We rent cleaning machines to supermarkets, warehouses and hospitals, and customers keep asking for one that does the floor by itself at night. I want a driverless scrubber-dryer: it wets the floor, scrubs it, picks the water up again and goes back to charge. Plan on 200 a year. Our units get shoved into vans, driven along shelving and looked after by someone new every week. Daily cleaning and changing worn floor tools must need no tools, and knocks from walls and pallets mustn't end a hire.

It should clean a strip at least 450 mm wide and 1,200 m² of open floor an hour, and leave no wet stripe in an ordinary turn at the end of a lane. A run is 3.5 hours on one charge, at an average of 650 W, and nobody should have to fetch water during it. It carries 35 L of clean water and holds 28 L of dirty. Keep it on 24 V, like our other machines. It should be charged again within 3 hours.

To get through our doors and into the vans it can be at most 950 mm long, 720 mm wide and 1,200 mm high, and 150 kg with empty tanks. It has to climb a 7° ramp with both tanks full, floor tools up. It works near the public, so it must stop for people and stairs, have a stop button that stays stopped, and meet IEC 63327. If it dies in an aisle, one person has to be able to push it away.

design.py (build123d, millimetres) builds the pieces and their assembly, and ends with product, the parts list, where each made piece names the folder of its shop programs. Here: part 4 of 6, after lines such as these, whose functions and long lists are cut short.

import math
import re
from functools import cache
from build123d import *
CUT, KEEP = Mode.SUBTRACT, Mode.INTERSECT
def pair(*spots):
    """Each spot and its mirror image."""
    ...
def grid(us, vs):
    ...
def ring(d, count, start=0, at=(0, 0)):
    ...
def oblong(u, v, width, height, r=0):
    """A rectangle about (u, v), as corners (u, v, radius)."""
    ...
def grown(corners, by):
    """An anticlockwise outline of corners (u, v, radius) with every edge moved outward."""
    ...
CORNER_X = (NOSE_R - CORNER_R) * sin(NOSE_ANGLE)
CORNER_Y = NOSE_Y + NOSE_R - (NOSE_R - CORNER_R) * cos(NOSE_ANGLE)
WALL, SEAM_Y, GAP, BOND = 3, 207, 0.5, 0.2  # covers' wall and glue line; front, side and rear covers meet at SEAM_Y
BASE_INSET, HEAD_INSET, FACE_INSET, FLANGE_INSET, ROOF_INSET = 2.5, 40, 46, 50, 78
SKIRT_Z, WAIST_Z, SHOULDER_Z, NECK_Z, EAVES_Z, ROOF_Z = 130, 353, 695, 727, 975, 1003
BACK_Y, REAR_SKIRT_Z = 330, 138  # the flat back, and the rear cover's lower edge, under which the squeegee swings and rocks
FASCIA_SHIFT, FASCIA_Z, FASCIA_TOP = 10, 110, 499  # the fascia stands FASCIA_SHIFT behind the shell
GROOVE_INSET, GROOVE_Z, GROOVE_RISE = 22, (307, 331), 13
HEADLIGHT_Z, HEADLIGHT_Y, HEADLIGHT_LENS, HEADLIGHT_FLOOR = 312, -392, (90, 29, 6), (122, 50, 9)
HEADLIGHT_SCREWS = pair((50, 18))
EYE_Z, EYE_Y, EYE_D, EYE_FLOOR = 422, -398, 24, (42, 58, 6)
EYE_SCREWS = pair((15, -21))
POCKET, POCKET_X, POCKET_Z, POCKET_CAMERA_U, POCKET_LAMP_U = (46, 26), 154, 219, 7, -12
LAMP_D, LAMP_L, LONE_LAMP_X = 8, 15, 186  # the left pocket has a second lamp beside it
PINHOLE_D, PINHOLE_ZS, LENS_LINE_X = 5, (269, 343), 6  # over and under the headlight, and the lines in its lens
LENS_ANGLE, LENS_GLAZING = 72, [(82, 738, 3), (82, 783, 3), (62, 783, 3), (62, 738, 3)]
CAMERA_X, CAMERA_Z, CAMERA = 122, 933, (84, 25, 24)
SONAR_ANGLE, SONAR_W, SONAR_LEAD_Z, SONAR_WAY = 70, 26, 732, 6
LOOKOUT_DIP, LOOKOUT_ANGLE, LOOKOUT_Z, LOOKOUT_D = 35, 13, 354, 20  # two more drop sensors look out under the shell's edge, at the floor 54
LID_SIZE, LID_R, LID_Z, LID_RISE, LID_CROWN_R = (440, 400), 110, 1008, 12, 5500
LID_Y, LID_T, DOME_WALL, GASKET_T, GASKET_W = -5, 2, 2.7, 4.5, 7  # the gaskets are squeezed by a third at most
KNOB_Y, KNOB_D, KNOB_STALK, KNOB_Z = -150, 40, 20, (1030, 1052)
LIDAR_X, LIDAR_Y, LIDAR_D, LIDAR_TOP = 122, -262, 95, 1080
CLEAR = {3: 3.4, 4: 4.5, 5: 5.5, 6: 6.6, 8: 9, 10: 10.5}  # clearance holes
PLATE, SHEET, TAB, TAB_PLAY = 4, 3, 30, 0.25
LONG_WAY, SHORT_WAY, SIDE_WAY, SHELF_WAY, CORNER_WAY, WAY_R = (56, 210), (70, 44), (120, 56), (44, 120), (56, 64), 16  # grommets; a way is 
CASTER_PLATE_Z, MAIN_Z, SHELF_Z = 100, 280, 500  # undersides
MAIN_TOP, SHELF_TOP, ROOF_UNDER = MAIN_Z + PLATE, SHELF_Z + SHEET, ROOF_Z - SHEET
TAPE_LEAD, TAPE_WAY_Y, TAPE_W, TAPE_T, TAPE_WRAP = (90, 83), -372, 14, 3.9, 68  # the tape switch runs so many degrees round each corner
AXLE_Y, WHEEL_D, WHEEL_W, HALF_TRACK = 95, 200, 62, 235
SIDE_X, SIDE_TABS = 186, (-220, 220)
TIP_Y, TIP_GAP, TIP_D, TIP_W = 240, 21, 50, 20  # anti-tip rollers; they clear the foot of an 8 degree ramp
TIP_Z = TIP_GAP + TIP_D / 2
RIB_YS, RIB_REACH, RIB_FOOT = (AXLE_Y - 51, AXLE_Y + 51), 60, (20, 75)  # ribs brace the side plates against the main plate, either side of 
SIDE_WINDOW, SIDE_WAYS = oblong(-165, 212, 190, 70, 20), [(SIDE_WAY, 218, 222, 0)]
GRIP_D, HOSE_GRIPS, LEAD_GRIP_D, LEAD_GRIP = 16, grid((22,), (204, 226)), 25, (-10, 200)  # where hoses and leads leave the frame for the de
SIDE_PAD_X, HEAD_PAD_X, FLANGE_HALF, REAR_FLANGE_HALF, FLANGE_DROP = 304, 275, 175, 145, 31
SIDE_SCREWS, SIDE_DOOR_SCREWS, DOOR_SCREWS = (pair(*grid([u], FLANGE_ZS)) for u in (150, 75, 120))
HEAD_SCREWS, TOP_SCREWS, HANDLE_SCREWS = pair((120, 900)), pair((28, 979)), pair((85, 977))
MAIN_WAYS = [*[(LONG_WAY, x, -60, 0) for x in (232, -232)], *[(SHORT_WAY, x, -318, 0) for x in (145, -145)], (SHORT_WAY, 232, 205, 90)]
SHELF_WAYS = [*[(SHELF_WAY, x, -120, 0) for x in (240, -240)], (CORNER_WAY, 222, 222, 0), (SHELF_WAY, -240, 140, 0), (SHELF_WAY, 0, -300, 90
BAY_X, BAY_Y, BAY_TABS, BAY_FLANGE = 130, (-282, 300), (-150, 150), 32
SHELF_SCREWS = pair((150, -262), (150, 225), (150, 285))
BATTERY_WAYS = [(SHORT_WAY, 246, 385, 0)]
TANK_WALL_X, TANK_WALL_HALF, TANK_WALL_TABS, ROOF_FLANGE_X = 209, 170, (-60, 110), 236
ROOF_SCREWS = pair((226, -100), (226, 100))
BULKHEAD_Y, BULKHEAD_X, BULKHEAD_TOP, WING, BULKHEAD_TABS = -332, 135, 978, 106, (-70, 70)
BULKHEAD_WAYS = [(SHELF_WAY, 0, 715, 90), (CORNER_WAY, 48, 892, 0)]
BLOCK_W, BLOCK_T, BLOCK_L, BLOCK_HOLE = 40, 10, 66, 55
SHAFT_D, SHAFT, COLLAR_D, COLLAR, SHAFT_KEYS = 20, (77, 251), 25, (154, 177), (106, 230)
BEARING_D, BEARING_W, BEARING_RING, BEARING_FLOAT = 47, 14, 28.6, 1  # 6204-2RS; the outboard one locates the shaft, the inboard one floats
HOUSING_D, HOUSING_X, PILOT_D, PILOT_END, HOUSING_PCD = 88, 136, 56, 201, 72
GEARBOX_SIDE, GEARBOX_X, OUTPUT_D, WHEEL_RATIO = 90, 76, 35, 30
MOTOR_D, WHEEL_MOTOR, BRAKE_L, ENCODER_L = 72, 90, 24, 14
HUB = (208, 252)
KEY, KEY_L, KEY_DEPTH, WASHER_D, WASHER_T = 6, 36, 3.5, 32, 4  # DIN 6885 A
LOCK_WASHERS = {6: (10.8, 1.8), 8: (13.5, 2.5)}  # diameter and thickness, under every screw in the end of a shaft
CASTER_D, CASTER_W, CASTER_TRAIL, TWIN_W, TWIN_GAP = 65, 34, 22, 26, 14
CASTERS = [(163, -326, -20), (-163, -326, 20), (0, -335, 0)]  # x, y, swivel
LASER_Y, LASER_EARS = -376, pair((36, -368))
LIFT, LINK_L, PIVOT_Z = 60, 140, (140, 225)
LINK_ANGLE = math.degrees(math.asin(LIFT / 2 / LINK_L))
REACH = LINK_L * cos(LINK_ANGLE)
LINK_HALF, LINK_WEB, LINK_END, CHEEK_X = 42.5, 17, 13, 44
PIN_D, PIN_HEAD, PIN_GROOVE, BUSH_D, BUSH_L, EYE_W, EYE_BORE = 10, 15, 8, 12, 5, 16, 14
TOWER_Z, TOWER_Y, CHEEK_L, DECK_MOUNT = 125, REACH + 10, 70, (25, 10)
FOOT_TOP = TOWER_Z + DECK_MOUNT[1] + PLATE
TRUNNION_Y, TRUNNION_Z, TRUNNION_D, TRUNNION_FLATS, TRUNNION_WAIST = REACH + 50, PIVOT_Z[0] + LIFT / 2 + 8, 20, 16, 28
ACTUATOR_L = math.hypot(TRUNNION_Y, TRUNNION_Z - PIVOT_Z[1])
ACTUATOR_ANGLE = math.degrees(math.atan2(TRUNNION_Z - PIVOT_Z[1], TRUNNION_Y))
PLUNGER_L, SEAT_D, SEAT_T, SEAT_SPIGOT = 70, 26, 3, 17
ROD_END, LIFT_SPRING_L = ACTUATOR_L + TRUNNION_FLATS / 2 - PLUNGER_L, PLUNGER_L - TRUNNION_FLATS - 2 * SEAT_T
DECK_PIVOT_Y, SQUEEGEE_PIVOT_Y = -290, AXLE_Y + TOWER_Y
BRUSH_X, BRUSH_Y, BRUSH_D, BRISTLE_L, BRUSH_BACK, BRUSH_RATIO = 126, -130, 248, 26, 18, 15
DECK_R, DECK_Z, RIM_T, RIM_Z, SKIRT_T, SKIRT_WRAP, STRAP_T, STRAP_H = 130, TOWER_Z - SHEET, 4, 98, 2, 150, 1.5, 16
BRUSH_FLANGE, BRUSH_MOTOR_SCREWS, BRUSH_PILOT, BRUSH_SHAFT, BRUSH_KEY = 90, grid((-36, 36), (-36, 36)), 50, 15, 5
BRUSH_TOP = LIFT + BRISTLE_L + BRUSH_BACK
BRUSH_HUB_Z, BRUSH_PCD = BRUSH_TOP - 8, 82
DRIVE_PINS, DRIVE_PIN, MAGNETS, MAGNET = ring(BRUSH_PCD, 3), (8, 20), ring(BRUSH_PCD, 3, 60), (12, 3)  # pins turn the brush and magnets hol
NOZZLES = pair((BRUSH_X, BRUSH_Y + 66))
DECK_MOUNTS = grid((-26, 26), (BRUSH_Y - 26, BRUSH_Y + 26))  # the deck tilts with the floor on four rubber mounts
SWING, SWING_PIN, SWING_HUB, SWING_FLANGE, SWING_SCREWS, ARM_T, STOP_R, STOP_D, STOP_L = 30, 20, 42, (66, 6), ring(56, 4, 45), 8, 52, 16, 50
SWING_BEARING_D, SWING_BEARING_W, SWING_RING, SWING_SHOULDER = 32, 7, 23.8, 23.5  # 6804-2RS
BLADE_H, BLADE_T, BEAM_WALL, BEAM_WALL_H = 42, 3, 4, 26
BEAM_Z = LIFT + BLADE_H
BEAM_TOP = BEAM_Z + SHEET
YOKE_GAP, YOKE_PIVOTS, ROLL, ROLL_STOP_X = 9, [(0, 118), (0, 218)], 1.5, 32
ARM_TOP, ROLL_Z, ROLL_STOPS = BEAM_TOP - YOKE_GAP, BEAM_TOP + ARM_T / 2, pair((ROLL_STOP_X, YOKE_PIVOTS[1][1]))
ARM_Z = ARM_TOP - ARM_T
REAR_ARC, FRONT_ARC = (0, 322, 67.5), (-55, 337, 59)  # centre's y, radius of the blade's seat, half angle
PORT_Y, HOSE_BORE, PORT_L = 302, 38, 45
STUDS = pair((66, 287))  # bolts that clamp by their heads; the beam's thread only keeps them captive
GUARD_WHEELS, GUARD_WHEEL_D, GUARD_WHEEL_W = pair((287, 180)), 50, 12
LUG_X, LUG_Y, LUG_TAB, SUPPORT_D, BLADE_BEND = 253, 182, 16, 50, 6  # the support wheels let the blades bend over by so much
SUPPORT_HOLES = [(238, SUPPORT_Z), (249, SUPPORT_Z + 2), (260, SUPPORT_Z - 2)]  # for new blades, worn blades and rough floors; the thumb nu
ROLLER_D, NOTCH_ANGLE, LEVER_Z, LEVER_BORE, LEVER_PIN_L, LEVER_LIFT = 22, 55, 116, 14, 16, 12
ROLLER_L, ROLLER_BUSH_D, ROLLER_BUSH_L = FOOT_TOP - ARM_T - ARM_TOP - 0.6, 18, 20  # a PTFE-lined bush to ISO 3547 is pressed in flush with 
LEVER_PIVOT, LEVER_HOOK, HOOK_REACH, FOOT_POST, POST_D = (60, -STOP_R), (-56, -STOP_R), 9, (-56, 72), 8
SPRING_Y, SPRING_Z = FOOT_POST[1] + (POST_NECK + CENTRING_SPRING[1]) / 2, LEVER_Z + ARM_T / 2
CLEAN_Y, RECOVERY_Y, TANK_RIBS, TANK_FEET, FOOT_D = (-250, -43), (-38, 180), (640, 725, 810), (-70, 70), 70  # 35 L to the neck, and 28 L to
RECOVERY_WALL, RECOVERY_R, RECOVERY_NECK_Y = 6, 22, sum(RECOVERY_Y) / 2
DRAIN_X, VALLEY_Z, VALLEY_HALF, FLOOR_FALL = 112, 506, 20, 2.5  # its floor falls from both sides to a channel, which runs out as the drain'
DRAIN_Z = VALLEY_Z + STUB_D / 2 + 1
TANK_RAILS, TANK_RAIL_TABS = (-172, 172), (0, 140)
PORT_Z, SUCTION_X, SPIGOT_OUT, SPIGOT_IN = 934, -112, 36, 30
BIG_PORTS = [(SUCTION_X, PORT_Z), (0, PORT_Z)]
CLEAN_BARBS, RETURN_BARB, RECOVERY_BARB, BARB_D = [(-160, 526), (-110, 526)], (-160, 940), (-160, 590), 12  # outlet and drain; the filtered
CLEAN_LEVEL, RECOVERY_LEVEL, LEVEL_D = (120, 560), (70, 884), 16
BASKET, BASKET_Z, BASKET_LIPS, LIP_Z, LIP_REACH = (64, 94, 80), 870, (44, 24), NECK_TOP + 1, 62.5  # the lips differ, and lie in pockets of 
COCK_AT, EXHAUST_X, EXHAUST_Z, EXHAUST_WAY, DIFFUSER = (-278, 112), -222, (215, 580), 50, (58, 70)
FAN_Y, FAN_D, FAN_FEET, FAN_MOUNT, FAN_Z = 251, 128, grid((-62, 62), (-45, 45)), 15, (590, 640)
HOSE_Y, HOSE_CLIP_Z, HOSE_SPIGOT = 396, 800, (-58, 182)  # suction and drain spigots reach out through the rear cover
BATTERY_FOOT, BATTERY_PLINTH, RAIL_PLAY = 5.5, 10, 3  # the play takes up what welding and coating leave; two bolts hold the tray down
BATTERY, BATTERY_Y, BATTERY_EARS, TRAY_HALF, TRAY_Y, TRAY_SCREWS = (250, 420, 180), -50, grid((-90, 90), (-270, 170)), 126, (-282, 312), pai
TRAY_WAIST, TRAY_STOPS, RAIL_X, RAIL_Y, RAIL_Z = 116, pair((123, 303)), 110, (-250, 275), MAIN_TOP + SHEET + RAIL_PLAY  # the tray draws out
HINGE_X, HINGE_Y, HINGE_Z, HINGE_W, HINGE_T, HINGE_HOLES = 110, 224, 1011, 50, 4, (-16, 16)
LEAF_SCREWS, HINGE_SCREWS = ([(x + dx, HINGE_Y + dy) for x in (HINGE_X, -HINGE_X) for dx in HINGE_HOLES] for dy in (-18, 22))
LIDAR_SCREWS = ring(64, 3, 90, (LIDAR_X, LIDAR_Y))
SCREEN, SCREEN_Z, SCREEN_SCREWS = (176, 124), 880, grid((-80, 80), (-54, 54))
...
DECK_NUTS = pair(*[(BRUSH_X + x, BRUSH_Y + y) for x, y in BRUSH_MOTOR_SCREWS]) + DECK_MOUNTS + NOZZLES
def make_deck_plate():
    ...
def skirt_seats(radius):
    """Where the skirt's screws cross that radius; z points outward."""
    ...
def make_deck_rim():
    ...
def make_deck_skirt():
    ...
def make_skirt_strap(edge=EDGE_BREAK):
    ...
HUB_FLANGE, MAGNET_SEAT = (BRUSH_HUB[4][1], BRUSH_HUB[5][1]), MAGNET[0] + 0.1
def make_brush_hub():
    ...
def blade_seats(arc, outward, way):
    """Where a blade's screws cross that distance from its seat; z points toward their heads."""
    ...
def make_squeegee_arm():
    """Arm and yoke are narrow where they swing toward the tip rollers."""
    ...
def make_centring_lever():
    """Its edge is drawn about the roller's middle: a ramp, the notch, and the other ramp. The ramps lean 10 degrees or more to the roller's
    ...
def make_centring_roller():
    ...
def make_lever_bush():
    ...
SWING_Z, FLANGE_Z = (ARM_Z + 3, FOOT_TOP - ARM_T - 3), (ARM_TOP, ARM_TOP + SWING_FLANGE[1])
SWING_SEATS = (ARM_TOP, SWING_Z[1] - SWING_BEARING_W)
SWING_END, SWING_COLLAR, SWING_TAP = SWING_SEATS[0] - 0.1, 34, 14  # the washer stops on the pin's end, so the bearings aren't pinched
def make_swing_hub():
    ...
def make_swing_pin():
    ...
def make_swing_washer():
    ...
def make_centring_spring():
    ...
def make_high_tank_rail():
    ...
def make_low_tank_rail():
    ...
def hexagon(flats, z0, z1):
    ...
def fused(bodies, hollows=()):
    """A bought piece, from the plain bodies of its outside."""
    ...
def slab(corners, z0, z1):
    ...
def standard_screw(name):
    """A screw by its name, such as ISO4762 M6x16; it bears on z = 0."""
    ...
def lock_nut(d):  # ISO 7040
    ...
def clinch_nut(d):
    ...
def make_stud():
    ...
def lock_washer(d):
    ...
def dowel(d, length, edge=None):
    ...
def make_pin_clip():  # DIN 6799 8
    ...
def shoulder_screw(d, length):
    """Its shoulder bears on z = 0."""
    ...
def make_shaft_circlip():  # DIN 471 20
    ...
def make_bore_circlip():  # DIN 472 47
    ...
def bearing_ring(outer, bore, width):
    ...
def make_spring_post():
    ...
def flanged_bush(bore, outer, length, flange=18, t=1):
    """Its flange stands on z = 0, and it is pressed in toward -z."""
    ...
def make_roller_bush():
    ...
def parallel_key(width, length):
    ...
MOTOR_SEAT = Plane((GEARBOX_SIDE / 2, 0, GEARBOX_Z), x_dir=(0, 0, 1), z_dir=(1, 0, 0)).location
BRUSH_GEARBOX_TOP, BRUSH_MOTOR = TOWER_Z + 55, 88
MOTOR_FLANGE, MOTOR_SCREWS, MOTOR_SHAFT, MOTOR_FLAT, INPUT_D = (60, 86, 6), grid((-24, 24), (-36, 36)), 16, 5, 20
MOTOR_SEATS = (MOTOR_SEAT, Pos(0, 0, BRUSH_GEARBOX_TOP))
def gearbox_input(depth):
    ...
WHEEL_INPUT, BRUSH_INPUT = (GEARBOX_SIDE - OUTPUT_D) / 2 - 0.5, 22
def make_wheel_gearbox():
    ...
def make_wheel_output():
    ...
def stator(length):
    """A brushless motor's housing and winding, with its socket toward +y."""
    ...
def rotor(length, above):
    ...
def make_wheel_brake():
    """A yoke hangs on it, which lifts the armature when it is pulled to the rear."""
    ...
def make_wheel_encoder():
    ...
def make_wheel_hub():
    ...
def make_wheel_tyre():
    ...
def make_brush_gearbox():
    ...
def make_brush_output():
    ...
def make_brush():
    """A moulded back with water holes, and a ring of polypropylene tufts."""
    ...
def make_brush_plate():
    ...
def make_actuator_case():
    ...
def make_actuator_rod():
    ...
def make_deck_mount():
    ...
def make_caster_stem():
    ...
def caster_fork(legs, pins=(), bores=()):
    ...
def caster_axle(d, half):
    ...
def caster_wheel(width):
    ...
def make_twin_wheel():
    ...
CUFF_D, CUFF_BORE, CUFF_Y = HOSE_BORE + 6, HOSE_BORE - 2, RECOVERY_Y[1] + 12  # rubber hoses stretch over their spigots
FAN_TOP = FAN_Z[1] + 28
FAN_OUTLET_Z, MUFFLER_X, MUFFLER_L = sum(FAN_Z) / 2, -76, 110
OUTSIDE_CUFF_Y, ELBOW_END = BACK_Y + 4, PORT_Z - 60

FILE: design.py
def make_hose_clamp():
    r = CUFF_D / 2
    return fused([post(CUFF_D + 1.5, -4.5, 4.5), rod(9, (-12, r + 4, 0), (10, r + 4, 0))], [post(CUFF_D, -5, 5)])


def make_hose_clip():
    reach = HOSE_Y - BACK_Y
    jaws = rod(CUFF_D + 7, (0, -9, reach), (0, 9, reach)) & block((-30, 30), (-9, 9), (0, reach + 1))
    return fused([block((-10, 10), (-9, 9), (0, reach - 15)), jaws], [rod(CUFF_D, (0, -10, reach), (0, 10, reach)), post(4, 0, 10)])


FLOAT_Y, FLOAT_SEAT, FLOAT_D, FLOAT_FLOOR = 96, 935, 44, 850  # the ball lies 34 from its seat when the level switch trips, and shuts with 20 to 27 more of water


def make_float_cage():
    """Its hood leads the air from the seat down to the spigot."""
    mouth, top = RECOVERY_Y[1] - SPIGOT_IN, FLOAT_SEAT + 30
    body = [post(56, FLOAT_FLOOR - 3, top + 3, 0, FLOAT_Y), block((-24, 24), (FLOAT_Y + 14, mouth + 21), (PORT_Z - 24, top + 3))]
    way = [post(48, FLOAT_FLOOR, FLOAT_SEAT, 0, FLOAT_Y), post(HOSE_BORE, FLOAT_SEAT, top, 0, FLOAT_Y), block((-21, 21), (FLOAT_Y, mouth), (FLOAT_SEAT + 3, top)),
           block((-21, 21), (FLOAT_Y + 28, mouth), (PORT_Z - 21, top)), rod(HOSE_BORE - 0.08, (0, mouth, PORT_Z), (0, mouth + 21, PORT_Z))]
    slits = [Pos(0, FLOAT_Y) * Rot(0, 0, a) * block((0, 30), (-12, 12), (FLOAT_FLOOR + 6, FLOAT_SEAT - 6)) for a in (0, 180, 270)]
    return fused(body, way + slits)


def make_float_ball():
    return fused([Solid.make_sphere(FLOAT_D / 2)])


def make_fan():
    foot, exhaust = SHELF_TOP + FAN_MOUNT, FAN_OUTLET_Z
    body = [slab(oblong(0, 0, 144, 110, 10), foot, foot + 4), post(80, foot, FAN_Z[0]), post(FAN_D, *FAN_Z), post(HOSE_BORE, FAN_Z[1], FAN_TOP), rod(HOSE_BORE, (0, 0, exhaust), (-98, 0, exhaust)), block((35, 50), (-12, 12), (548, 572))]
    hollows = [post(FAN_D - 8, FAN_Z[0] + 4, FAN_Z[1] - 4), post(HOSE_BORE - 4, exhaust, FAN_TOP), rod(HOSE_BORE - 4, (0, 0, exhaust), (-99, 0, exhaust))]
    return fused(body, hollows + [post(CLEAR[5], foot, foot + 4, x, y) for x, y in FAN_FEET])


def make_muffler():
    r, neck = HOSE_BORE / 2, MUFFLER_L - 26
    return revolved([(r - 0.04, 0), (23, 0), (30, 22, 6), (30, neck - 8, 6), (r, neck), (r, MUFFLER_L), (r - 3, MUFFLER_L), (r - 3, neck - 6), (r - 0.04, neck - 12)])


def make_fan_mount():
    return fused([post(15, 0, FAN_MOUNT), post(5, -6, 0)], [post(5, FAN_MOUNT - 7, FAN_MOUNT)])


def make_nozzle():
    return fused([hexagon(12, 0, 6), post(6, -8, 0), post(9, 0, 24)], [post(4, -8, 24)])


def ears(screws):
    """The foot of a unit that screws to a wall, and its holes."""
    us, vs = zip(*screws)
    foot = oblong((max(us) + min(us)) / 2, (max(vs) + min(vs)) / 2, max(us) - min(us) + 14, max(vs) - min(vs) + 14, 4)
    return slab(foot, 0, EAR_T), [post(CLEAR[4], 0, EAR_T, u, v) for u, v in screws]


PUMP_PORTS, VALVE_PORTS, TWIN_PORTS, PORT_OUT = [(20, 0), (44, 0)], [(-14, 0), (14, 0)], [(14, 0), (-14, -11), (-14, 11)], 72


def make_pump():
    foot, holes = ears(PUMP_SCREWS)
    body = [foot, block((-14, 14), (-22, 22), (0, 14)), rod(50, (-55, 0, 30), (12, 0, 30)), slab(oblong(32, 0, 44, 56, 8), 3, 56)]
    ways = [post(6, 30, PORT_OUT, u, v) for u, v in PUMP_PORTS] + [rod(6, (*PUMP_PORTS[0], 32), (*PUMP_PORTS[1], 32))]
    return fused(body + [post(9, 50, PORT_OUT, u, v) for u, v in PUMP_PORTS], holes + ways)


def valve(top, ports, screws):
    foot, holes = ears(screws)
    ways = [post(6, 28, PORT_OUT, u, v) for u, v in ports] + [block((-16, 16), (-13, 13), (26, 32))]
    return fused([foot, slab(oblong(0, 0, 50, 40, 8), 0, 50), *top] + [post(9, 45, PORT_OUT, u, v) for u, v in ports], holes + ways)


def make_strainer():
    """The ball valve is at the first port, ahead of the bowl that hangs under the second."""
    return valve([rod(36, (6, -20, 26), (6, -52, 26)), rod(10, (-14, 20, 26), (-14, 32, 26)), block((-19, 16), (31, 37), (21, 31))], VALVE_PORTS, STRAINER_SCREWS)


def make_solenoid_valve():
    return valve([block((-48, -20), (-16, 16), (8, 42))], TWIN_PORTS, VALVE_SCREWS)


FILTER_OUT, FILTER_PORT = 46, 52


def make_filter():
    foot, holes = ears(FILTER_SCREWS)
    bowl = Pos(0, 0, FILTER_OUT) * Rot(-90, 0, 0) * revolved([(0, -125), (36, -125, 14), (39, -22), (42, -22), (42, 22, 6), (0, 22)])
    ports = rod(9, (-FILTER_PORT, -6, FILTER_OUT), (FILTER_PORT, -6, FILTER_OUT))
    room = rod(66, (0, -110, FILTER_OUT), (0, 0, FILTER_OUT)) - rod(56, (0, -111, FILTER_OUT), (0, -12, FILTER_OUT))
    return fused([foot, block((-20, 20), (9, 21), (0, 16)), bowl, ports], holes + [rod(6, (-60, -6, FILTER_OUT), (60, -6, FILTER_OUT)), room])


# ---------------------------------------------------------------- bought electrics
UNITS = {  # width, height, depth, and the keyed sockets on the face
    "Wheel driver": (108, 76, 36, grid((-42, -21, 0, 21, 42), (-24, 24)) + [(-42, 0)]), "Brush driver": (108, 76, 36, grid((-42, 0, 42), (-24, 24)) + [(-42, 0)]),
    "Contactor": (56, 58, 56, grid((-14, 14), (-20, 0, 20))), "Main fuse": (52, 68, 30, grid((-14, 14), (-23, 0, 23))),
    "Safety relay": (84, 84, 44, grid((-30, -10, 10, 30), (-30, -10, 10, 30))), "Converter": (58, 60, 28, grid((0,), (-16, 16))), "Speed monitor": (54, 52, 30, grid((-14, 14), (-17, 0)) + [(-14, 17)]),
    "Fuse block": (108, 54, 34, grid((-42, -14, 14, 42), (-13, 13))), "Computer": (160, 110, 36, []), "Lamp terminals": (66, 36, 14, grid((-21, 0, 21), (-9, 9)))}
COMPUTER_SOCKETS = [Plane((u, v, 17), z_dir=(0, v, 0)).location for u, v in grid((-63, -45, -27, -9, 9, 27, 45, 63), (55, -55))] + [Plane((80, v, 17), z_dir=(1, 0, 0)).location for v in (-12, 12)]
PLUG = 6


def cased(name, screws, fins=False):
    width, height, depth, sockets = UNITS[name]
    foot, holes = ears(screws)
    plugs = [slab(oblong(u, v, 18, 14, 2), depth, depth + PLUG) for u, v in sockets]
    if name == "Computer":
        plugs = [seat * block((-7, 7), (-7, 7), (0, PLUG)) for seat in COMPUTER_SOCKETS]
    grooves = [block((u - 2, u + 2), (-height, height), (depth - 5, depth)) for u in fins or ()]
    return fused([foot, slab(oblong(0, 0, width, height, 4), 0, depth), *plugs], holes + grooves)


def make_battery():
    w, d, h = BATTERY
    with BuildPart() as part:
        add(block((-w / 2, w / 2), (-d / 2, d / 2), (BATTERY_PLINTH, h)))
        fillet(part.edges().filter_by(Axis.Z), 10)
        add([slab(oblong(0, 0, 204, d + 40, 6), 0, BATTERY_FOOT), slab(oblong(0, 0, 204, d, 6), 0, BATTERY_PLINTH)])
        add([block((30, 118), (d / 2, d / 2 + 14), (70, 126)), block((-60, 10), (d / 2, d / 2 + 18), (130, 146))])
        add([post(CLEAR[5], 0, BATTERY_FOOT, x, y - BATTERY_Y) for x, y in BATTERY_EARS], mode=CUT)
    return part.part


def grommet(hole, t, bore):
    r = hole / 2
    return revolved([(bore / 2, -t - 2), (r - 0.5, -t - 2), (r + 0.6, -t), (r + 0.05, -t), (r + 0.05, 0), (r + 2, 0), (r + 2, 1.5, 1), (bore / 2, 1.5)])


def oval_grommet(size, t):
    way = oblong(0, 0, *size, WAY_R)
    return fused([slab(grown(way, 3), 0, 1.5), slab(way, -t, 0), slab(grown(way, 0.6), -t - 1.5, -t)], [slab(grown(way, -1.5), -t - 2, 2)])


def make_inertial_unit():
    foot, holes = ears([(0, y) for y in IMU_SCREWS])
    return fused([foot, slab(oblong(0, 0, 30, 26, 3), 0, 16)], holes)


def make_lidar():
    r = LIDAR_D / 2
    body = revolved([(0, ROOF_Z), (r, ROOF_Z), (r, ROOF_Z + 13), (r - 4, ROOF_Z + 13), (r - 4, LIDAR_TOP - 11), (r, LIDAR_TOP - 11), (r, LIDAR_TOP, 2), (0, LIDAR_TOP)])
    return fused([Pos(LIDAR_X, LIDAR_Y) * body, post(16, ROOF_Z - 10, ROOF_Z, LIDAR_X, LIDAR_Y - 8)], [post(4, ROOF_Z, ROOF_Z + 9, x, y) for x, y in LIDAR_SCREWS])


def make_lidar_window():
    return fused([post(LIDAR_D - 1, ROOF_Z + 13, LIDAR_TOP - 11)], [post(LIDAR_D - 8, ROOF_Z, LIDAR_TOP)])


LASER_Z = CASTER_PLATE_Z + PLATE


def make_laser():
    foot = slab(oblong(0, LASER_EARS[0][1], 86, 16, 4), LASER_Z, LASER_Z + EAR_T)
    body = [foot, slab(oblong(0, -369, 56, 40, 6), LASER_Z, 135), post(30, 135, 160, 0, LASER_Y), post(22, 160, 186, 0, LASER_Y), post(30, 186, 193, 0, LASER_Y)]
    return fused(body, [post(CLEAR[4], 0, 200, x, y) for x, y in LASER_EARS])


def make_laser_window():
    return fused([post(27, 160, 186, 0, LASER_Y)], [post(22, 0, 200, 0, LASER_Y)])


def make_depth_camera():
    w, h, d = CAMERA
    lenses = [post(11, d - 1.5, d, u, 0) for u in (-28, -6, 12, 30)]
    return fused([slab(oblong(0, 0, w, h, 9), 0, d)], lenses + [post(3, 0, 7, u - CAMERA_X, 0) for u in CAMERA_SCREWS])


def behind_dish(window, size, screws, lines=()):
    """A lamp or camera that looks through a dish from behind; z = 0 is the dish's back."""
    return fused([slab(oblong(0, 0, *size, 5), -24, 0), slab(grown(window, -0.15), 0, WALL + 1.5)], [post(3, -8, 0, u, v) for u, v in screws] + [block((u - 0.4, u + 0.4), (-20, 20), (WALL + 0.7, 10)) for u in lines])


def make_headlight():
    return behind_dish(oblong(0, 0, *HEADLIGHT_LENS), (114, 46), HEADLIGHT_SCREWS, (LENS_LINE_X, -LENS_LINE_X))


def make_vision_camera():
    return behind_dish(stadium(0, 0, EYE_D, EYE_D + 2), (40, 54), EYE_SCREWS)


def barrel(d, length):
    """A round lamp or sensor that looks along z; its lens is at z = 0."""
    return revolved([(0, -length), (d / 2, -length), (d / 2, 0), (0.36 * d, 0), (0.3 * d, -0.8), (0, 0.4)])


def make_touchscreen():
    return fused([slab(oblong(0, 0, *SCREEN, 8), 0, 12), slab(oblong(0, 0, 144, 94, 6), -26, 0)], [slab(oblong(0, 0, 154, 90, 1), 11.4, 12)] + [post(4, 0, 9, u, v) for u, v in SCREEN_SCREWS])


def panel_switch(head):
    return fused([post(22, -16, 0), post(20, -42, -16), post(29, 0, 5), *head])


def make_switch_nut():
    return fused([hexagon(27, 0, 5)], [post(22, 0, 5)])


def make_dock_contacts():
    pads = [slab(oblong(u, 0, 28, 22, 3), 12, 14) for u in (-20, 20)]
    return fused([slab(oblong(0, 0, 90, 36, 5), 0, 12), slab(oblong(0, 0, 46, 20, 6), -12, 0), *pads], [post(4, 0, 9, u, 0) for u in DOCK_SCREWS])


HANDLE_FOOT = 8


def make_push_handle():
    x = HANDLE_SCREWS[0][0]
    holes = [hole for u in (x, -x) for hole in (post(CLEAR[6], 0, HANDLE_FOOT, u), post(11, HANDLE_FOOT, 60, u))]
    return fused([post(24, 0, 57, x), post(24, 0, 57, -x), rod(22, (-x, 0, 44), (x, 0, 44))], holes)


LEAF_TOP = LID_Z + HINGE_T


def hinge_knuckle(x0, x1):
    return rod(12, (x0, HINGE_Y, HINGE_Z), (x1, HINGE_Y, HINGE_Z))


def make_hinge_foot():
    half = HINGE_W / 2
    leaf = block((-half, half), (HINGE_Y + 10, HINGE_Y + 31), (ROOF_Z, ROOF_Z + HINGE_T))
    posts = [body for x in ((13, half), (-half, -13)) for body in (hinge_knuckle(*x), block(x, (HINGE_Y + LEAF_TOP - HINGE_Z, HINGE_Y + 11), (ROOF_Z, HINGE_Z + 10)))]
    return fused([leaf, *posts, rod(6, (-half, HINGE_Y, HINGE_Z), (half, HINGE_Y, HINGE_Z))], [post(CLEAR[4], ROOF_Z, HINGE_Z, x - HINGE_X, y) for x, y in HINGE_SCREWS[:2]])


def make_hinge_leaf():
    leaf = [block((-HINGE_W / 2, HINGE_W / 2), (HINGE_Y - 26, HINGE_Y - 6.5), (LID_Z, LEAF_TOP)), block((-12.9, 12.9), (HINGE_Y - 7, HINGE_Y), (LID_Z, LEAF_TOP))]
    return fused([*leaf, hinge_knuckle(-12.9, 12.9)], [rod(6, (-20, HINGE_Y, HINGE_Z), (20, HINGE_Y, HINGE_Z))] + [post(CLEAR[4], LID_Z, LEAF_TOP, x - HINGE_X, y) for x, y in LEAF_SCREWS[:2]])


# ---------------------------------------------------------------- places
def facing_out(point, way):
    return Plane(point, z_dir=way).location


def back(y, x=0, z=0):
    """A place on a face that looks to the rear."""
    return Plane((x, y, z), x_dir=(-1, 0, 0), z_dir=(0, 1, 0)).location


def ahead(y, x=0, z=0):
    return front(y).location * Pos(x, z)


def on_wall(hand, y, z):
    """A place on the outer face of the dry wall (1) or the wet wall (-1)."""
    return Plane((hand * (BAY_X + PLATE), y, z), x_dir=(0, hand, 0), z_dir=(hand, 0, 0)).location


FLIP, ACROSS = Rot(180, 0, 0), Rot(0, 90, 0)
AXLES = [Plane((0, AXLE_Y, WHEEL_D / 2), x_dir=(0, 0, 1), z_dir=(hand, 0, 0)).location for hand in (1, -1)]
WHEEL_MOTORS = [Pos((axle * MOTOR_SEAT).position) for axle in AXLES]
CASTER_AT = [Pos(x, y) * Rot(0, 0, swivel) for x, y, swivel in CASTERS]
LIFTS = [Pos(0, DECK_PIVOT_Y), Pos(0, SQUEEGEE_PIVOT_Y) * Rot(0, 0, 180)]
PIVOTS = [Pos(0, y, z + rise) for y, rise in ((0, 0), (REACH, LIFT / 2)) for z in PIVOT_Z]  # frame low, frame high, tower low, tower high
LINKS = [PIVOTS[0] * Rot(LINK_ANGLE, 0, 0), PIVOTS[1] * Rot(LINK_ANGLE, 0, 0) * Rot(0, 180, 0)]
ACTUATOR = PIVOTS[1] * Rot(ACTUATOR_ANGLE, 0, 0)
TRUNNION, PLUNGER = ACTUATOR * Pos(0, ACTUATOR_L) * ACROSS, ACTUATOR * Pos(0, ROD_END) * Rot(-90, 0, 0)
SPRING_SEATS = [lift * PLUNGER * end for lift in LIFTS for end in (Pos(), Pos(0, 0, PLUNGER_L - TRUNNION_FLATS) * FLIP)]
TIP_AXLES = [facing_out((hand * SIDE_X, TIP_Y, TIP_Z), (-hand, 0, 0)) for hand in (1, -1)]
BRUSHES = [Pos(x, y) for x, y in pair((BRUSH_X, BRUSH_Y))]
SQUEEGEE, FASCIA = Pos(0, AXLE_Y), Pos(0, FASCIA_SHIFT)
TOOL_AXLES = [SQUEEGEE * Pos(x, y, BEAM_TOP) for x, y in GUARD_WHEELS] + [SQUEEGEE * facing_out((hand * (LUG_X + SHEET), *SUPPORT_HOLES[0]), (hand, 0, 0)) for hand in (1, -1)]
CENTRING = SQUEEGEE * ahead(SPRING_Y, FOOT_POST[0], SPRING_Z)
LEVER_AT, ROLLER_AT, BALLS = SQUEEGEE * Pos(*LEVER_PIVOT, FOOT_TOP - ARM_T) * FLIP, SQUEEGEE * Pos(0, -STOP_R, ARM_TOP + 0.2), [SQUEEGEE * Pos(x, y, ROLL_Z) for x, y in YOKE_PIVOTS]
LOOKOUTS = [FASCIA * Pos(on_plan(a, GROOVE_INSET + WALL + 0.3, LOOKOUT_Z)) * Rot(90, 0, 0) * Rot(0, a, 0) for a in (LOOKOUT_ANGLE, -LOOKOUT_ANGLE)] + [back(BACK_Y - WALL, x, z) for x, z in REAR_LOOKOUTS]
LONE_LAMP = FASCIA * ahead(on_plan(facing_at(LONE_LAMP_X, HEAD_INSET), HEAD_INSET).Y - WALL, LONE_LAMP_X, POCKET_Z)
REAR_EYE, REAR_EARS = back(BACK_Y + 2, 0, REAR_EYE_Z), [back(BACK_Y + 2, x, z) for x, z in REAR_SONARS]
POCKETS = [FASCIA, FASCIA * Pos(0, 0, POCKET_Z) * Rot(0, 180, 0) * Pos(0, 0, -POCKET_Z)]
SHOULDERS, LENSES = ([Pos(), Pos(-CORNER_X, CORNER_Y) * Rot(0, 0, -2 * angle) * Pos(-CORNER_X, -CORNER_Y)] for angle in (SONAR_ANGLE, LENS_ANGLE))
HEADLIGHT_AT, EYE_AT = FASCIA * ahead(HEADLIGHT_Y + WALL, 0, HEADLIGHT_Z), FASCIA * ahead(EYE_Y + WALL, 0, EYE_Z)
UNIT_AT = {name: on_wall(hand, *at) for hand, units in ((1, DRY_UNITS), (-1, WET_UNITS)) for name, (at, _) in units.items()}
UNIT_AT["Computer"] = side(TANK_WALL_X + SHEET).location * Pos(0, COMPUTER_Z)
TERMINALS = [Pos(0, LAMP_BLOCK_Y, MAIN_TOP), back(BULKHEAD_Y + SHEET, *BAR_BLOCK)]
CONTROL, BASKET_AT = on_wall(1, *CONTROL_AT), Pos(SUCTION_X, RECOVERY_NECK_Y, BASKET_Z)
BARBS = [ahead(CLEAN_Y[0], x, z) * Rot(0, 0, turn) for (x, z), turn in zip(CLEAN_BARBS, (180, 90))] + [back(RECOVERY_Y[1], *RECOVERY_BARB)]
RETURN_VALVE, NIPPLE = ahead(CLEAN_Y[0], *RETURN_BARB) * Rot(0, 0, 180), Pos(SUCTION_X, HOSE_Y, ELBOW_END)
SUCTION_AT, DRAIN_AT, DIFFUSER_AT = back(RECOVERY_Y[1], *BIG_PORTS[0]), back(RECOVERY_Y[1], DRAIN_X, DRAIN_Z), Pos(EXHAUST_X, FAN_Y, EXHAUST_Z[0])
HOSE_CLAMPS = [spigot_at * Pos(0, 0, OUTSIDE_CUFF_Y + 12 - RECOVERY_Y[1]) for spigot_at in (SUCTION_AT, DRAIN_AT)]
HOSE_CLAMPS += [place * Pos(0, 0, 12) * Rot(0, 0, 90) for place in (NIPPLE, Pos(EXHAUST_X, FAN_Y, EXHAUST_Z[1] - 24), DIFFUSER_AT)]
LEVELS = [ahead(CLEAN_Y[0], *CLEAN_LEVEL), back(RECOVERY_Y[1], *RECOVERY_LEVEL)]
STANDOFFS = [seat * Pos(spot) for seat, length in light_seats() for spot in light_holes(length)] + [CONTROL * Pos(spot) for spot in CONTROL_HOLES]

SCREWS = {  # each kind of screw, and the faces that it bears on; those of drives, deck and squeegee, but for the blades' thumb screws, get thread locker, which is not listed as a join
    "Housing screw": ("ISO4762 M8x20", [axle * Pos(x, y, SIDE_X + PLATE) for axle in AXLES for x, y in ring(HOUSING_PCD, 4, 45)]),

    "Gearbox screw": ("ISO4762 M6x70", [axle * Pos(x, y, GEARBOX_X) * FLIP for axle in AXLES for x, y in ring(HOUSING_PCD, 4, 45)]),
    "Motor screw": ("ISO4762 M5x12", [place * seat * Pos(x, y, MOTOR_FLANGE[2]) for places, seat in zip((AXLES, BRUSHES), MOTOR_SEATS) for place in places for x, y in MOTOR_SCREWS]),
    "Axle screw": ("ISO4762 M8x20", [axle * Pos(0, 0, HUB[1] + WASHER_T + LOCK_WASHERS[8][1]) for axle in AXLES]),
    "Swing screw": ("ISO7380 M6x16", [SQUEEGEE * Pos(0, 0, SWING_END - WASHER_T - LOCK_WASHERS[6][1]) * FLIP]),
    "Flange screw": ("ISO4762 M5x12", [SQUEEGEE * Pos(x, y, FLANGE_Z[1]) for x, y in SWING_SCREWS]),
    "Pitch bolt": ("ISO4017 M10x35", [SQUEEGEE * Pos(x, y, ARM_Z) * FLIP for x, y in YOKE_PIVOTS]),
    "Roll stop": ("ISO4762 M8x10", [SQUEEGEE * Pos(x, y, ARM_TOP) for x, y in ROLL_STOPS]),
    "Brush motor screw": ("ISO4762 M6x16", [brush * Pos(x, y, TOWER_Z + 8) for brush in BRUSHES for x, y in BRUSH_MOTOR_SCREWS]),
    "Hub screw": ("ISO4762 M6x16", [brush * Pos(0, 0, BRUSH_HUB_Z - WASHER_T - LOCK_WASHERS[6][1]) * FLIP for brush in BRUSHES]),
    "Skirt screw": ("ISO7380 M4x8", skirt_seats(DECK_R + SKIRT_T + STRAP_T)),
    "Blade screw": ("DIN464 M4x10", [SQUEEGEE * seat for arc, way in ((REAR_ARC, 1), (FRONT_ARC, -1)) for seat in blade_seats(arc, way * (BLADE_T + STRAP_T), way)]),
    "Beam stud": ("ISO4017 M6x25", [SQUEEGEE * Pos(x, y, BEAM_Z) * FLIP for x, y in STUDS]),
    "Unit screw": ("ISO4762 M4x8", [UNIT_AT[name] * Pos(u, v, EAR_T) for name, (_, screws) in {**DRY_UNITS, **WET_UNITS}.items() for u, v in screws]),
    "Computer screw": ("ISO4762 M4x8", [UNIT_AT["Computer"] * Pos(u, v, EAR_T) for u, v in COMPUTER_SCREWS]),
    "Terminal screw": ("ISO4762 M4x8", [place * Pos(u, v, EAR_T) for place in TERMINALS for u, v in TERMINAL_SCREWS]),
    "Sensor screw": ("ISO4762 M4x8", [Pos(x, y, LASER_Z + EAR_T) for x, y in LASER_EARS] + [Pos(IMU_AT[0], IMU_AT[1] + y, MAIN_TOP + EAR_T) for y in IMU_SCREWS]),
    "Board screw": ("ISO7380 M3x6", [seat * Pos(0, 0, STANDOFF + BOARD_T) for seat in STANDOFFS]),
    "Camera screw": ("ISO4762 M3x8", [back(BULKHEAD_Y + SHEET, x, CAMERA_Z) for x in CAMERA_SCREWS]),
    "Dish screw": ("ISO7380 M3x8", [at * Pos(u, v, WALL) for at, screws in ((HEADLIGHT_AT, HEADLIGHT_SCREWS), (EYE_AT, EYE_SCREWS)) for u, v in screws]),
    "Shelf screw": ("ISO4762 M5x10", [Pos(x, y, SHELF_TOP) for x, y in SHELF_SCREWS]),
    "Block screw": ("ISO7380 M5x16", [Pos(x, y, MAIN_TOP + BLOCK_T) for x, y in FASCIA_SCREWS] + [Pos(x, y, SHELF_TOP + BLOCK_T) for x, y in SHELL_SCREWS]),
    "Top screw": ("TAPPING 4.8x16", [Pos(x, y, SHELF_TOP) for x, y in TOP_BLOCK_SCREWS]),
    "Head screw": ("TAPPING 4.8x16", [seat * Pos(0, 0, -SHEET) * FLIP for seat in head_boss_seats()]),
    "Fan screw": ("ISO4762 M5x10", [Pos(x, y, SHELF_TOP + FAN_MOUNT + 4) for x, y in FAN_SCREWS]),
    "Tray bolt": ("ISO4017 M6x12", [Pos(x, y, MAIN_TOP + SHEET) for x, y in TRAY_SCREWS]),
    "Tray stop": ("ISO4017 M6x12", [Pos(x, y, MAIN_TOP) for x, y in TRAY_STOPS]),
    "Lidar screw": ("ISO7380 M4x10", [Pos(x, y, ROOF_UNDER) * FLIP for x, y in LIDAR_SCREWS]),
    "Roof screw": ("ISO7380 M5x8", [Pos(x, y, ROOF_Z) for x, y in ROOF_SCREWS]),
    "Leaf screw": ("ISO7380 M4x8", [Pos(x, y, LEAF_TOP) for x, y in LEAF_SCREWS]),
    "Hinge screw": ("ISO7380 M4x10", [Pos(x, y, ROOF_Z + HINGE_T) for x, y in HINGE_SCREWS]),
    "Knob screw": ("ISO7380 M6x12", [Pos(0, KNOB_Y, LID_Z - LID_T) * FLIP]),
    "Panel screw": ("ISO7380-2 M5x10", [facing_out((hand * x, y, z), (hand, 0, 0)) for hand, pads in ((1, side_pads()), (-1, side_pads()), (1, door_pads())) for y, z, x in pads] + [back(BACK_Y, x, z) for x, z in TOP_SCREWS]),
    "Thumb screw": ("DIN464 M5x10", [facing_out((-x, y, z), (-1, 0, 0)) for y, z, x in door_pads()]),
    "Handle screw": ("ISO4762 M6x20", [back(BACK_Y + HANDLE_FOOT, x, z) for x, z in HANDLE_SCREWS]),
    "Door screw": ("ISO7380 M5x12", [back(BACK_Y + WALL, x, z) for x, z in DOOR_SCREWS]),
    "Console screw": ("ISO7380 M4x10", [ahead(BACK_Y - WALL, x, z) for x, z, d in REAR_HOLES if d == CLEAR[4]])}


def below(spots, z):
    return [Pos(x, y, z) * FLIP for x, y in spots]


def behind_screws(name, grip):
    return [seat * Pos(0, 0, -grip) * FLIP for seat in SCREWS[name][1]]


def behind_flanges(row, t):
    sides = [facing_out((hand * (SIDE_PAD_X - WALL - t), y, z), (-hand, 0, 0)) for hand in (1, -1) for y, z in side_screws(row)]
    return sides + [ahead(BACK_Y - WALL - t, x, z) for x, z in DOOR_SCREWS[row:row + 2]]


def lining(size):
    """The ways of one size, sheet by sheet."""
    sheets = {"Main plate-1": (Pos(0, 0, MAIN_TOP), MAIN_WAYS), "Shelf-1": (Pos(0, 0, SHELF_TOP), SHELF_WAYS), "Dry wall-1": (on_wall(1, 0, 0), BATTERY_WAYS), "Bulkhead-1": (ahead(BULKHEAD_Y), BULKHEAD_WAYS),
              **{name: (face, SIDE_WAYS) for name, face in SIDE_FACES.items()}}
    return {name: [face * Pos(u, v) * Rot(0, 0, turn) for kind, u, v, turn in rows if kind == size] for name, (face, rows) in sheets.items()}


SIDE_FACES = {"Side plate-1": side(SIDE_X + PLATE).location, "Side plate-2": side(-SIDE_X).location}
CLINCHED = {  # what is pressed into the sheets before they are welded and coated, and its seats
    "Clinch nut M4": {"Tank wall-1": behind_screws("Computer screw", EAR_T + SHEET), "Bulkhead-1": behind_screws("Terminal screw", EAR_T + SHEET)[2:],
                      "Roof-1": below(HINGE_SCREWS, ROOF_UNDER), "Lid plate-1": below(LEAF_SCREWS, LID_Z - LID_T)},
    "Clinch nut M5": {"Main plate-1": below(FASCIA_SCREWS, MAIN_Z) + behind_flanges(0, PLATE), "Shelf-1": below(SHELL_SCREWS + FAN_SCREWS, SHELF_Z) + behind_flanges(2, SHEET),
                      "Dry wall-1": below(SHELF_SCREWS[::2], SHELF_Z - PLATE), "Wet wall-1": below(SHELF_SCREWS[1::2], SHELF_Z - PLATE),
                      "Tank wall-1": below(ROOF_SCREWS[::2], ROOF_UNDER - SHEET), "Tank wall-2": below(ROOF_SCREWS[1::2], ROOF_UNDER - SHEET), "Roof-1": behind_screws("Panel screw", WALL + SHEET)[-2:]},
    "Clinch nut M6": {"Main plate-1": below(TRAY_SCREWS + TRAY_STOPS, MAIN_Z), "Deck plate-1": below(DECK_NUTS, DECK_Z), "Roof-1": behind_screws("Handle screw", HANDLE_FOOT + WALL + SHEET)},
    "Stud": {"Battery tray-1": [Pos(x, y, MAIN_TOP) for x, y in BATTERY_EARS],
             **{f"Tank wall-{k}": [facing_out((hand * TANK_WALL_X, y, z), (hand, 0, 0)) for y, z in HEAD_SCREWS] for k, hand in ((1, 1), (2, -1))}}}
GROMMETS = {  # and what is pushed into them afterwards
    "Long grommet": lining(LONG_WAY), "Short grommet": lining(SHORT_WAY), "Side grommet": lining(SIDE_WAY), "Shelf grommet": lining(SHELF_WAY), "Corner grommet": lining(CORNER_WAY),
    "Pipe grommet": {"Main plate-1": [Pos(EXHAUST_X, FAN_Y, MAIN_TOP)]}, "Upper pipe grommet": {"Shelf-1": [Pos(EXHAUST_X, FAN_Y, SHELF_TOP)]},
    "Hose grip": {"Side plate-2": [SIDE_FACES["Side plate-2"] * Pos(spot) for spot in HOSE_GRIPS]}}
SLIT_GROMMETS = {  # these go round their leads once the plugs have passed the bare holes
    "Light grommet": {"Bulkhead-1": [light_lead(*seat) for seat in light_seats()]}, "Tape grommet": {"Caster plate-1": [Pos(TAPE_LEAD[0], TAPE_WAY_Y, LASER_Z)]},
    "Lead grip": {name: [face * Pos(LEAD_GRIP)] for name, face in SIDE_FACES.items()}}


def seated(name):
    return [seat for seats in (CLINCHED | GROMMETS | SLIT_GROMMETS)[name].values() for seat in seats]


def at(places, piece):
    return [place * piece for place in places]


def screws(name):
    return at(SCREWS[name][1], standard_screw(SCREWS[name][0]))


def each(name, first, last=None):
    """The names of a piece's copies: so many, or from first to last."""
    return [f"{name}-{k}" for k in (range(first, last + 1) if last else range(1, first + 1))]


def xyz(place, point=(0, 0, 0)):
    return [round(v, 3) for v in (place * Pos(point)).position]


def way_of(place, direction=(0, 0, 1)):
    return [round(b - a, 4) for a, b in zip(place.position, (place * Pos(direction)).position)]


if __name__ == "__main__":
    assembly = Compound(children=[
        make_main_plate(),  # Main plate-1
        *at([side(x).location for x in (SIDE_X, -SIDE_X - PLATE)], make_side_plate()),  # Side plate
        *at([place for y in RIB_YS for place in (ahead(y + PLATE / 2), back(y - PLATE / 2))], make_axle_rib()),  # Axle rib
        make_caster_plate(),  # Caster plate-1
        make_bumper_hoop(),  # Bumper hoop-1
        *at([side(x).location * Pos(DECK_PIVOT_Y, 0) for x in (CHEEK_X, -CHEEK_X - PLATE)], make_deck_cheek()),  # Deck cheek
        *at([side(x).location * Pos(SQUEEGEE_PIVOT_Y, 0) for x in (CHEEK_X, -CHEEK_X - PLATE)], make_squeegee_cheek()),  # Squeegee cheek
        make_dry_wall(),  # Dry wall-1
        make_wet_wall(),  # Wet wall-1
        *at([Pos(0, 0, RAIL_Z + PLATE) * Rot(0, 0, 90) * FLIP, Pos(0, 0, RAIL_Z) * Rot(0, 0, 90)], make_tray_rail()),  # Tray rail
        make_shelf(),  # Shelf-1
        *at([Pos(), Rot(0, 0, 180)], make_tank_wall()),  # Tank wall
        side(TANK_RAILS[0] - SHEET / 2).location * make_high_tank_rail(),  # High tank rail-1
        side(TANK_RAILS[1] - SHEET / 2).location * make_low_tank_rail(),  # Low tank rail-1
        make_bulkhead(),  # Bulkhead-1
        make_roof(),  # Roof-1
        make_roof_seal(),  # Roof seal-1
        *at(seated("Clinch nut M4"), clinch_nut(4)),  # Clinch nut M4
        *at(seated("Clinch nut M5"), clinch_nut(5)),  # Clinch nut M5
        *at(seated("Clinch nut M6"), clinch_nut(6)),  # Clinch nut M6
        *at(seated("Stud"), make_stud()),  # Stud
        *at(seated("Long grommet"), oval_grommet(LONG_WAY, PLATE)),  # Long grommet
        *at(seated("Short grommet"), oval_grommet(SHORT_WAY, PLATE)),  # Short grommet
        *at(seated("Side grommet"), oval_grommet(SIDE_WAY, PLATE)),  # Side grommet
        *at(seated("Shelf grommet"), oval_grommet(SHELF_WAY, SHEET)),  # Shelf grommet
        *at(seated("Corner grommet"), oval_grommet(CORNER_WAY, SHEET)),  # Corner grommet
        *at(seated("Light grommet"), grommet(LEAD_D, SHEET, 5)),  # Light grommet
        *at(seated("Tape grommet"), grommet(LEAD_D, PLATE, 5)),  # Tape grommet
        *at(seated("Lead grip"), grommet(LEAD_GRIP_D, PLATE, 7)),  # Lead grip
        *at(seated("Pipe grommet"), grommet(EXHAUST_WAY, PLATE, HOSE_BORE - 0.5)),  # Pipe grommet
        *at(seated("Upper pipe grommet"), grommet(EXHAUST_WAY, SHEET, HOSE_BORE - 0.5)),  # Upper pipe grommet
        *at(seated("Hose grip"), grommet(GRIP_D, PLATE, 12)),  # Hose grip

        *at(AXLES, make_bearing_housing()),  # Bearing housing
        *at(AXLES, make_wheel_shaft()),  # Wheel shaft
        *at([axle * Pos(0, 0, z) for axle in AXLES for z in (COLLAR[0] - BEARING_W, COLLAR[1])], bearing_ring(BEARING_RING, SHAFT_D, BEARING_W)),  # Inner ring
        *at([axle * Pos(0, 0, z) for axle in AXLES for z in (COLLAR[0] - BEARING_W, COLLAR[1])], bearing_ring(BEARING_D, BEARING_RING + 0.1, BEARING_W)),  # Outer ring
        *at([axle * Pos(0, 0, BORE_CLIP_Z + 0.05) for axle in AXLES], make_bore_circlip()),  # Bore circlip
        *at([axle * Pos(0, 0, SHAFT_CLIP_Z + 0.05) for axle in AXLES] + [lift * TRUNNION * Pos(0, 0, PIN_END + 0.05) for lift in LIFTS], make_shaft_circlip()),  # Shaft circlip
        *at(AXLES, revolved(sleeve(BEARING_D, COLLAR_D, PILOT_END - 7.5, PILOT_END - 0.5))),  # Lip seal
        *at(AXLES, make_wheel_spacer()),  # Wheel spacer
        *at([axle * Pos(SHAFT_D / 2 - KEY_DEPTH, 0, z) for axle in AXLES for z in SHAFT_KEYS], parallel_key(KEY, KEY_L)),  # Wheel key
        *at([axle * Pos(0, 0, HUB[1]) for axle in AXLES], make_axle_washer()),  # Axle washer
        *at(SCREWS["Axle screw"][1], lock_washer(8)),  # Axle lock washer
        *at(AXLES, make_wheel_gearbox()),  # Wheel gearbox
        *at(AXLES, make_wheel_output()),  # Wheel output
        *at(WHEEL_MOTORS, stator(WHEEL_MOTOR)),  # Wheel motor
        *at([axle * MOTOR_SEAT for axle in AXLES], rotor(WHEEL_MOTOR, BRAKE_L + 8)),  # Wheel rotor
        *at([axle * MOTOR_SEAT for axle in AXLES], gearbox_input(WHEEL_INPUT)),  # Wheel input
        *at([motor * Pos(0, 0, WHEEL_MOTOR) for motor in WHEEL_MOTORS], make_wheel_brake()),  # Wheel brake
        *at([axle * MOTOR_SEAT * Pos(0, 0, WHEEL_MOTOR + BRAKE_L) for axle in AXLES], make_wheel_encoder()),  # Wheel encoder
        *at(AXLES, make_wheel_hub()),  # Wheel hub
        *at(AXLES, make_wheel_tyre()),  # Tyre
        *screws("Housing screw"),  # Housing screw
        *screws("Gearbox screw"),  # Gearbox screw
        *screws("Motor screw"),  # Motor screw
        *screws("Axle screw"),  # Axle screw

        *at(CASTER_AT[:2], make_caster_stem()),  # Caster stem
        *at(CASTER_AT[:2], caster_fork([(CASTER_W / 2 + 0.2, CASTER_W / 2 + 3), (-CASTER_W / 2 - 3, -CASTER_W / 2 - 0.2)], pins=[caster_axle(8, CASTER_W / 2 + 4)])),  # Caster fork
        *at([caster * Pos(0, CASTER_TRAIL, CASTER_D / 2) * ACROSS for caster in CASTER_AT[:2]], caster_wheel(CASTER_W)),  # Caster wheel
        CASTER_AT[2] * make_caster_stem(),  # Twin stem-1
        CASTER_AT[2] * caster_fork([(0.2 - TWIN_GAP / 2, TWIN_GAP / 2 - 0.2)], bores=[caster_axle(8.4, TWIN_GAP)]),  # Twin fork-1
        CASTER_AT[2] * Pos(0, CASTER_TRAIL, CASTER_D / 2) * ACROSS * make_twin_wheel(),  # Twin wheel-1
        *at([caster * Pos(0, 0, LASER_Z) for caster in CASTER_AT], lock_nut(10)),  # Caster nut
        *at([axle * Pos(0, 0, 0.2) for axle in TIP_AXLES], make_tip_roller()),  # Tip roller
        *at(TIP_AXLES, shoulder_screw(10, TIP_W)),  # Tip axle
        *at([axle * Pos(0, 0, -PLATE) * FLIP for axle in TIP_AXLES], lock_nut(8)),  # Tip nut

        *at([lift * link for lift in LIFTS for link in LINKS], make_lift_link()),  # Lift link
        *at([lift * link * Pos(hand * LINK_HALF, y) * Rot(0, hand * 90, 0) for lift in LIFTS for link in LINKS for hand in (1, -1) for y in (0, LINK_L)], flanged_bush(PIN_D + 0.04, BUSH_D, BUSH_L)),  # Link bush
        make_tower_foot(),  # Tower foot-1
        SQUEEGEE * make_swing_foot(),  # Swing foot-1
        *at([lift * Pos(0, TOWER_Y) * side(x).location for lift in LIFTS for x in (CHEEK_X, -CHEEK_X - PLATE)], make_tower_cheek()),  # Tower cheek
        *at([lift * pivot * ACROSS for lift in LIFTS for pivot in PIVOTS], make_lift_pin()),  # Lift pin
        *at([lift * pivot * ACROSS * Pos(0, 0, PIN_END + 0.025) for lift in LIFTS for pivot in PIVOTS], make_pin_clip()),  # Pin clip
        *at([lift * PIVOTS[1] * Rot(0, -hand * 90, 0) * Pos(0, 0, -SLEEVE_END) for lift in LIFTS for hand in (1, -1)], make_pin_sleeve()),  # Pin sleeve
        *at([lift * ACTUATOR for lift in LIFTS], make_actuator_case()),  # Actuator case
        *at([lift * ACTUATOR for lift in LIFTS], make_actuator_rod()),  # Actuator rod
        *at([lift * TRUNNION for lift in LIFTS], make_trunnion()),  # Trunnion
        *at([lift * PLUNGER for lift in LIFTS], shoulder_screw(PIN_D, PLUNGER_L)),  # Plunger
        *at(SPRING_SEATS[:3], make_spring_seat()),  # Spring seat
        SPRING_SEATS[3] * make_short_spring_seat(),  # Short spring seat-1
        LIFTS[0] * PLUNGER * Pos(0, 0, SEAT_T) * make_deck_spring(),  # Deck spring-1
        LIFTS[1] * PLUNGER * Pos(0, 0, SEAT_T) * make_squeegee_spring(),  # Squeegee spring-1

        make_deck_plate(),  # Deck plate-1
        make_deck_rim(),  # Deck rim-1
        make_deck_skirt(),  # Deck skirt-1
        make_skirt_strap(),  # Skirt strap-1
        *at(BRUSHES, make_brush_gearbox()),  # Brush gearbox
        *at(BRUSHES, make_brush_output()),  # Brush output
        *at([brush * Pos(0, 0, BRUSH_GEARBOX_TOP) for brush in BRUSHES], stator(BRUSH_MOTOR)),  # Brush motor
        *at([brush * Pos(0, 0, BRUSH_GEARBOX_TOP) for brush in BRUSHES], rotor(BRUSH_MOTOR, -2)),  # Brush rotor
        *at([brush * Pos(0, 0, BRUSH_GEARBOX_TOP) for brush in BRUSHES], gearbox_input(BRUSH_INPUT)),  # Brush input
        *at([brush * Pos(BRUSH_SHAFT / 2 - 3, 0, BRUSH_HUB_Z + 13) for brush in BRUSHES], parallel_key(BRUSH_KEY, 18)),  # Brush key
        *at([brush * Pos(0, 0, BRUSH_HUB_Z) for brush in BRUSHES], make_brush_hub()),  # Brush hub
        *at([brush * Pos(0, 0, BRUSH_HUB_Z - WASHER_T) for brush in BRUSHES], make_brush_washer()),  # Brush washer
        *at(SCREWS["Hub screw"][1] + SCREWS["Swing screw"][1], lock_washer(6)),  # Hub lock washer
        *at([brush * Pos(x, y, BRUSH_HUB_Z + HUB_FLANGE[1] - DRIVE_PIN[1]) for brush in BRUSHES for x, y in DRIVE_PINS], dowel(*DRIVE_PIN)),  # Drive pin
        *at([brush * Pos(x, y, BRUSH_TOP) for brush in BRUSHES for x, y in MAGNETS], dowel(*MAGNET, 0.2)),  # Magnet
        *at(BRUSHES, make_brush()),  # Brush
        *at(BRUSHES, make_brush_plate()),  # Brush plate
        *at([Pos(x, y, TOWER_Z) for x, y in NOZZLES], make_nozzle()),  # Nozzle
        *at([Pos(x, y, TOWER_Z) for x, y in DECK_MOUNTS], make_deck_mount()),  # Deck mount
        *at([Pos(x, y, FOOT_TOP) for x, y in DECK_MOUNTS], lock_nut(6)),  # Tower nut
        *screws("Brush motor screw"),  # Brush motor screw
        *screws("Hub screw"),  # Hub screw
        *screws("Skirt screw"),  # Skirt screw

        SQUEEGEE * make_squeegee_arm(),  # Squeegee arm-1
        SQUEEGEE * make_swing_hub(),  # Swing hub-1
        *screws("Flange screw"),  # Flange screw
        *at([SQUEEGEE * Pos(0, 0, z) for z in SWING_SEATS], bearing_ring(SWING_RING, SWING_PIN, SWING_BEARING_W)),  # Swing inner ring
        *at([SQUEEGEE * Pos(0, 0, z) for z in SWING_SEATS], bearing_ring(SWING_BEARING_D, SWING_RING + 0.1, SWING_BEARING_W)),  # Swing outer ring
        SQUEEGEE * make_swing_pin(),  # Swing pin-1
        SQUEEGEE * Pos(0, 0, SWING_END - WASHER_T) * make_swing_washer(),  # Swing washer-1
        *screws("Swing screw"),  # Swing screw
        SQUEEGEE * Pos(0, -STOP_R, ARM_Z) * dowel(STOP_D, STOP_L),  # Stop pin-1
        ROLLER_AT * make_centring_roller(),  # Centring roller-1
        ROLLER_AT * Pos(0, 0, ROLLER_L - ROLLER_BUSH_L) * make_roller_bush(),  # Roller bush-1
        SQUEEGEE * make_centring_lever(),  # Centring lever-1
        LEVER_AT * Pos(0, 0, 0.2) * make_lever_bush(),  # Lever bush-1
        LEVER_AT * shoulder_screw(PIN_D, LEVER_PIN_L),  # Lever pivot-1
        SQUEEGEE * Pos(*FOOT_POST, FOOT_TOP - ARM_T) * FLIP * make_spring_post(),  # Spring post-1
        CENTRING * make_centring_spring(),  # Centring spring-1
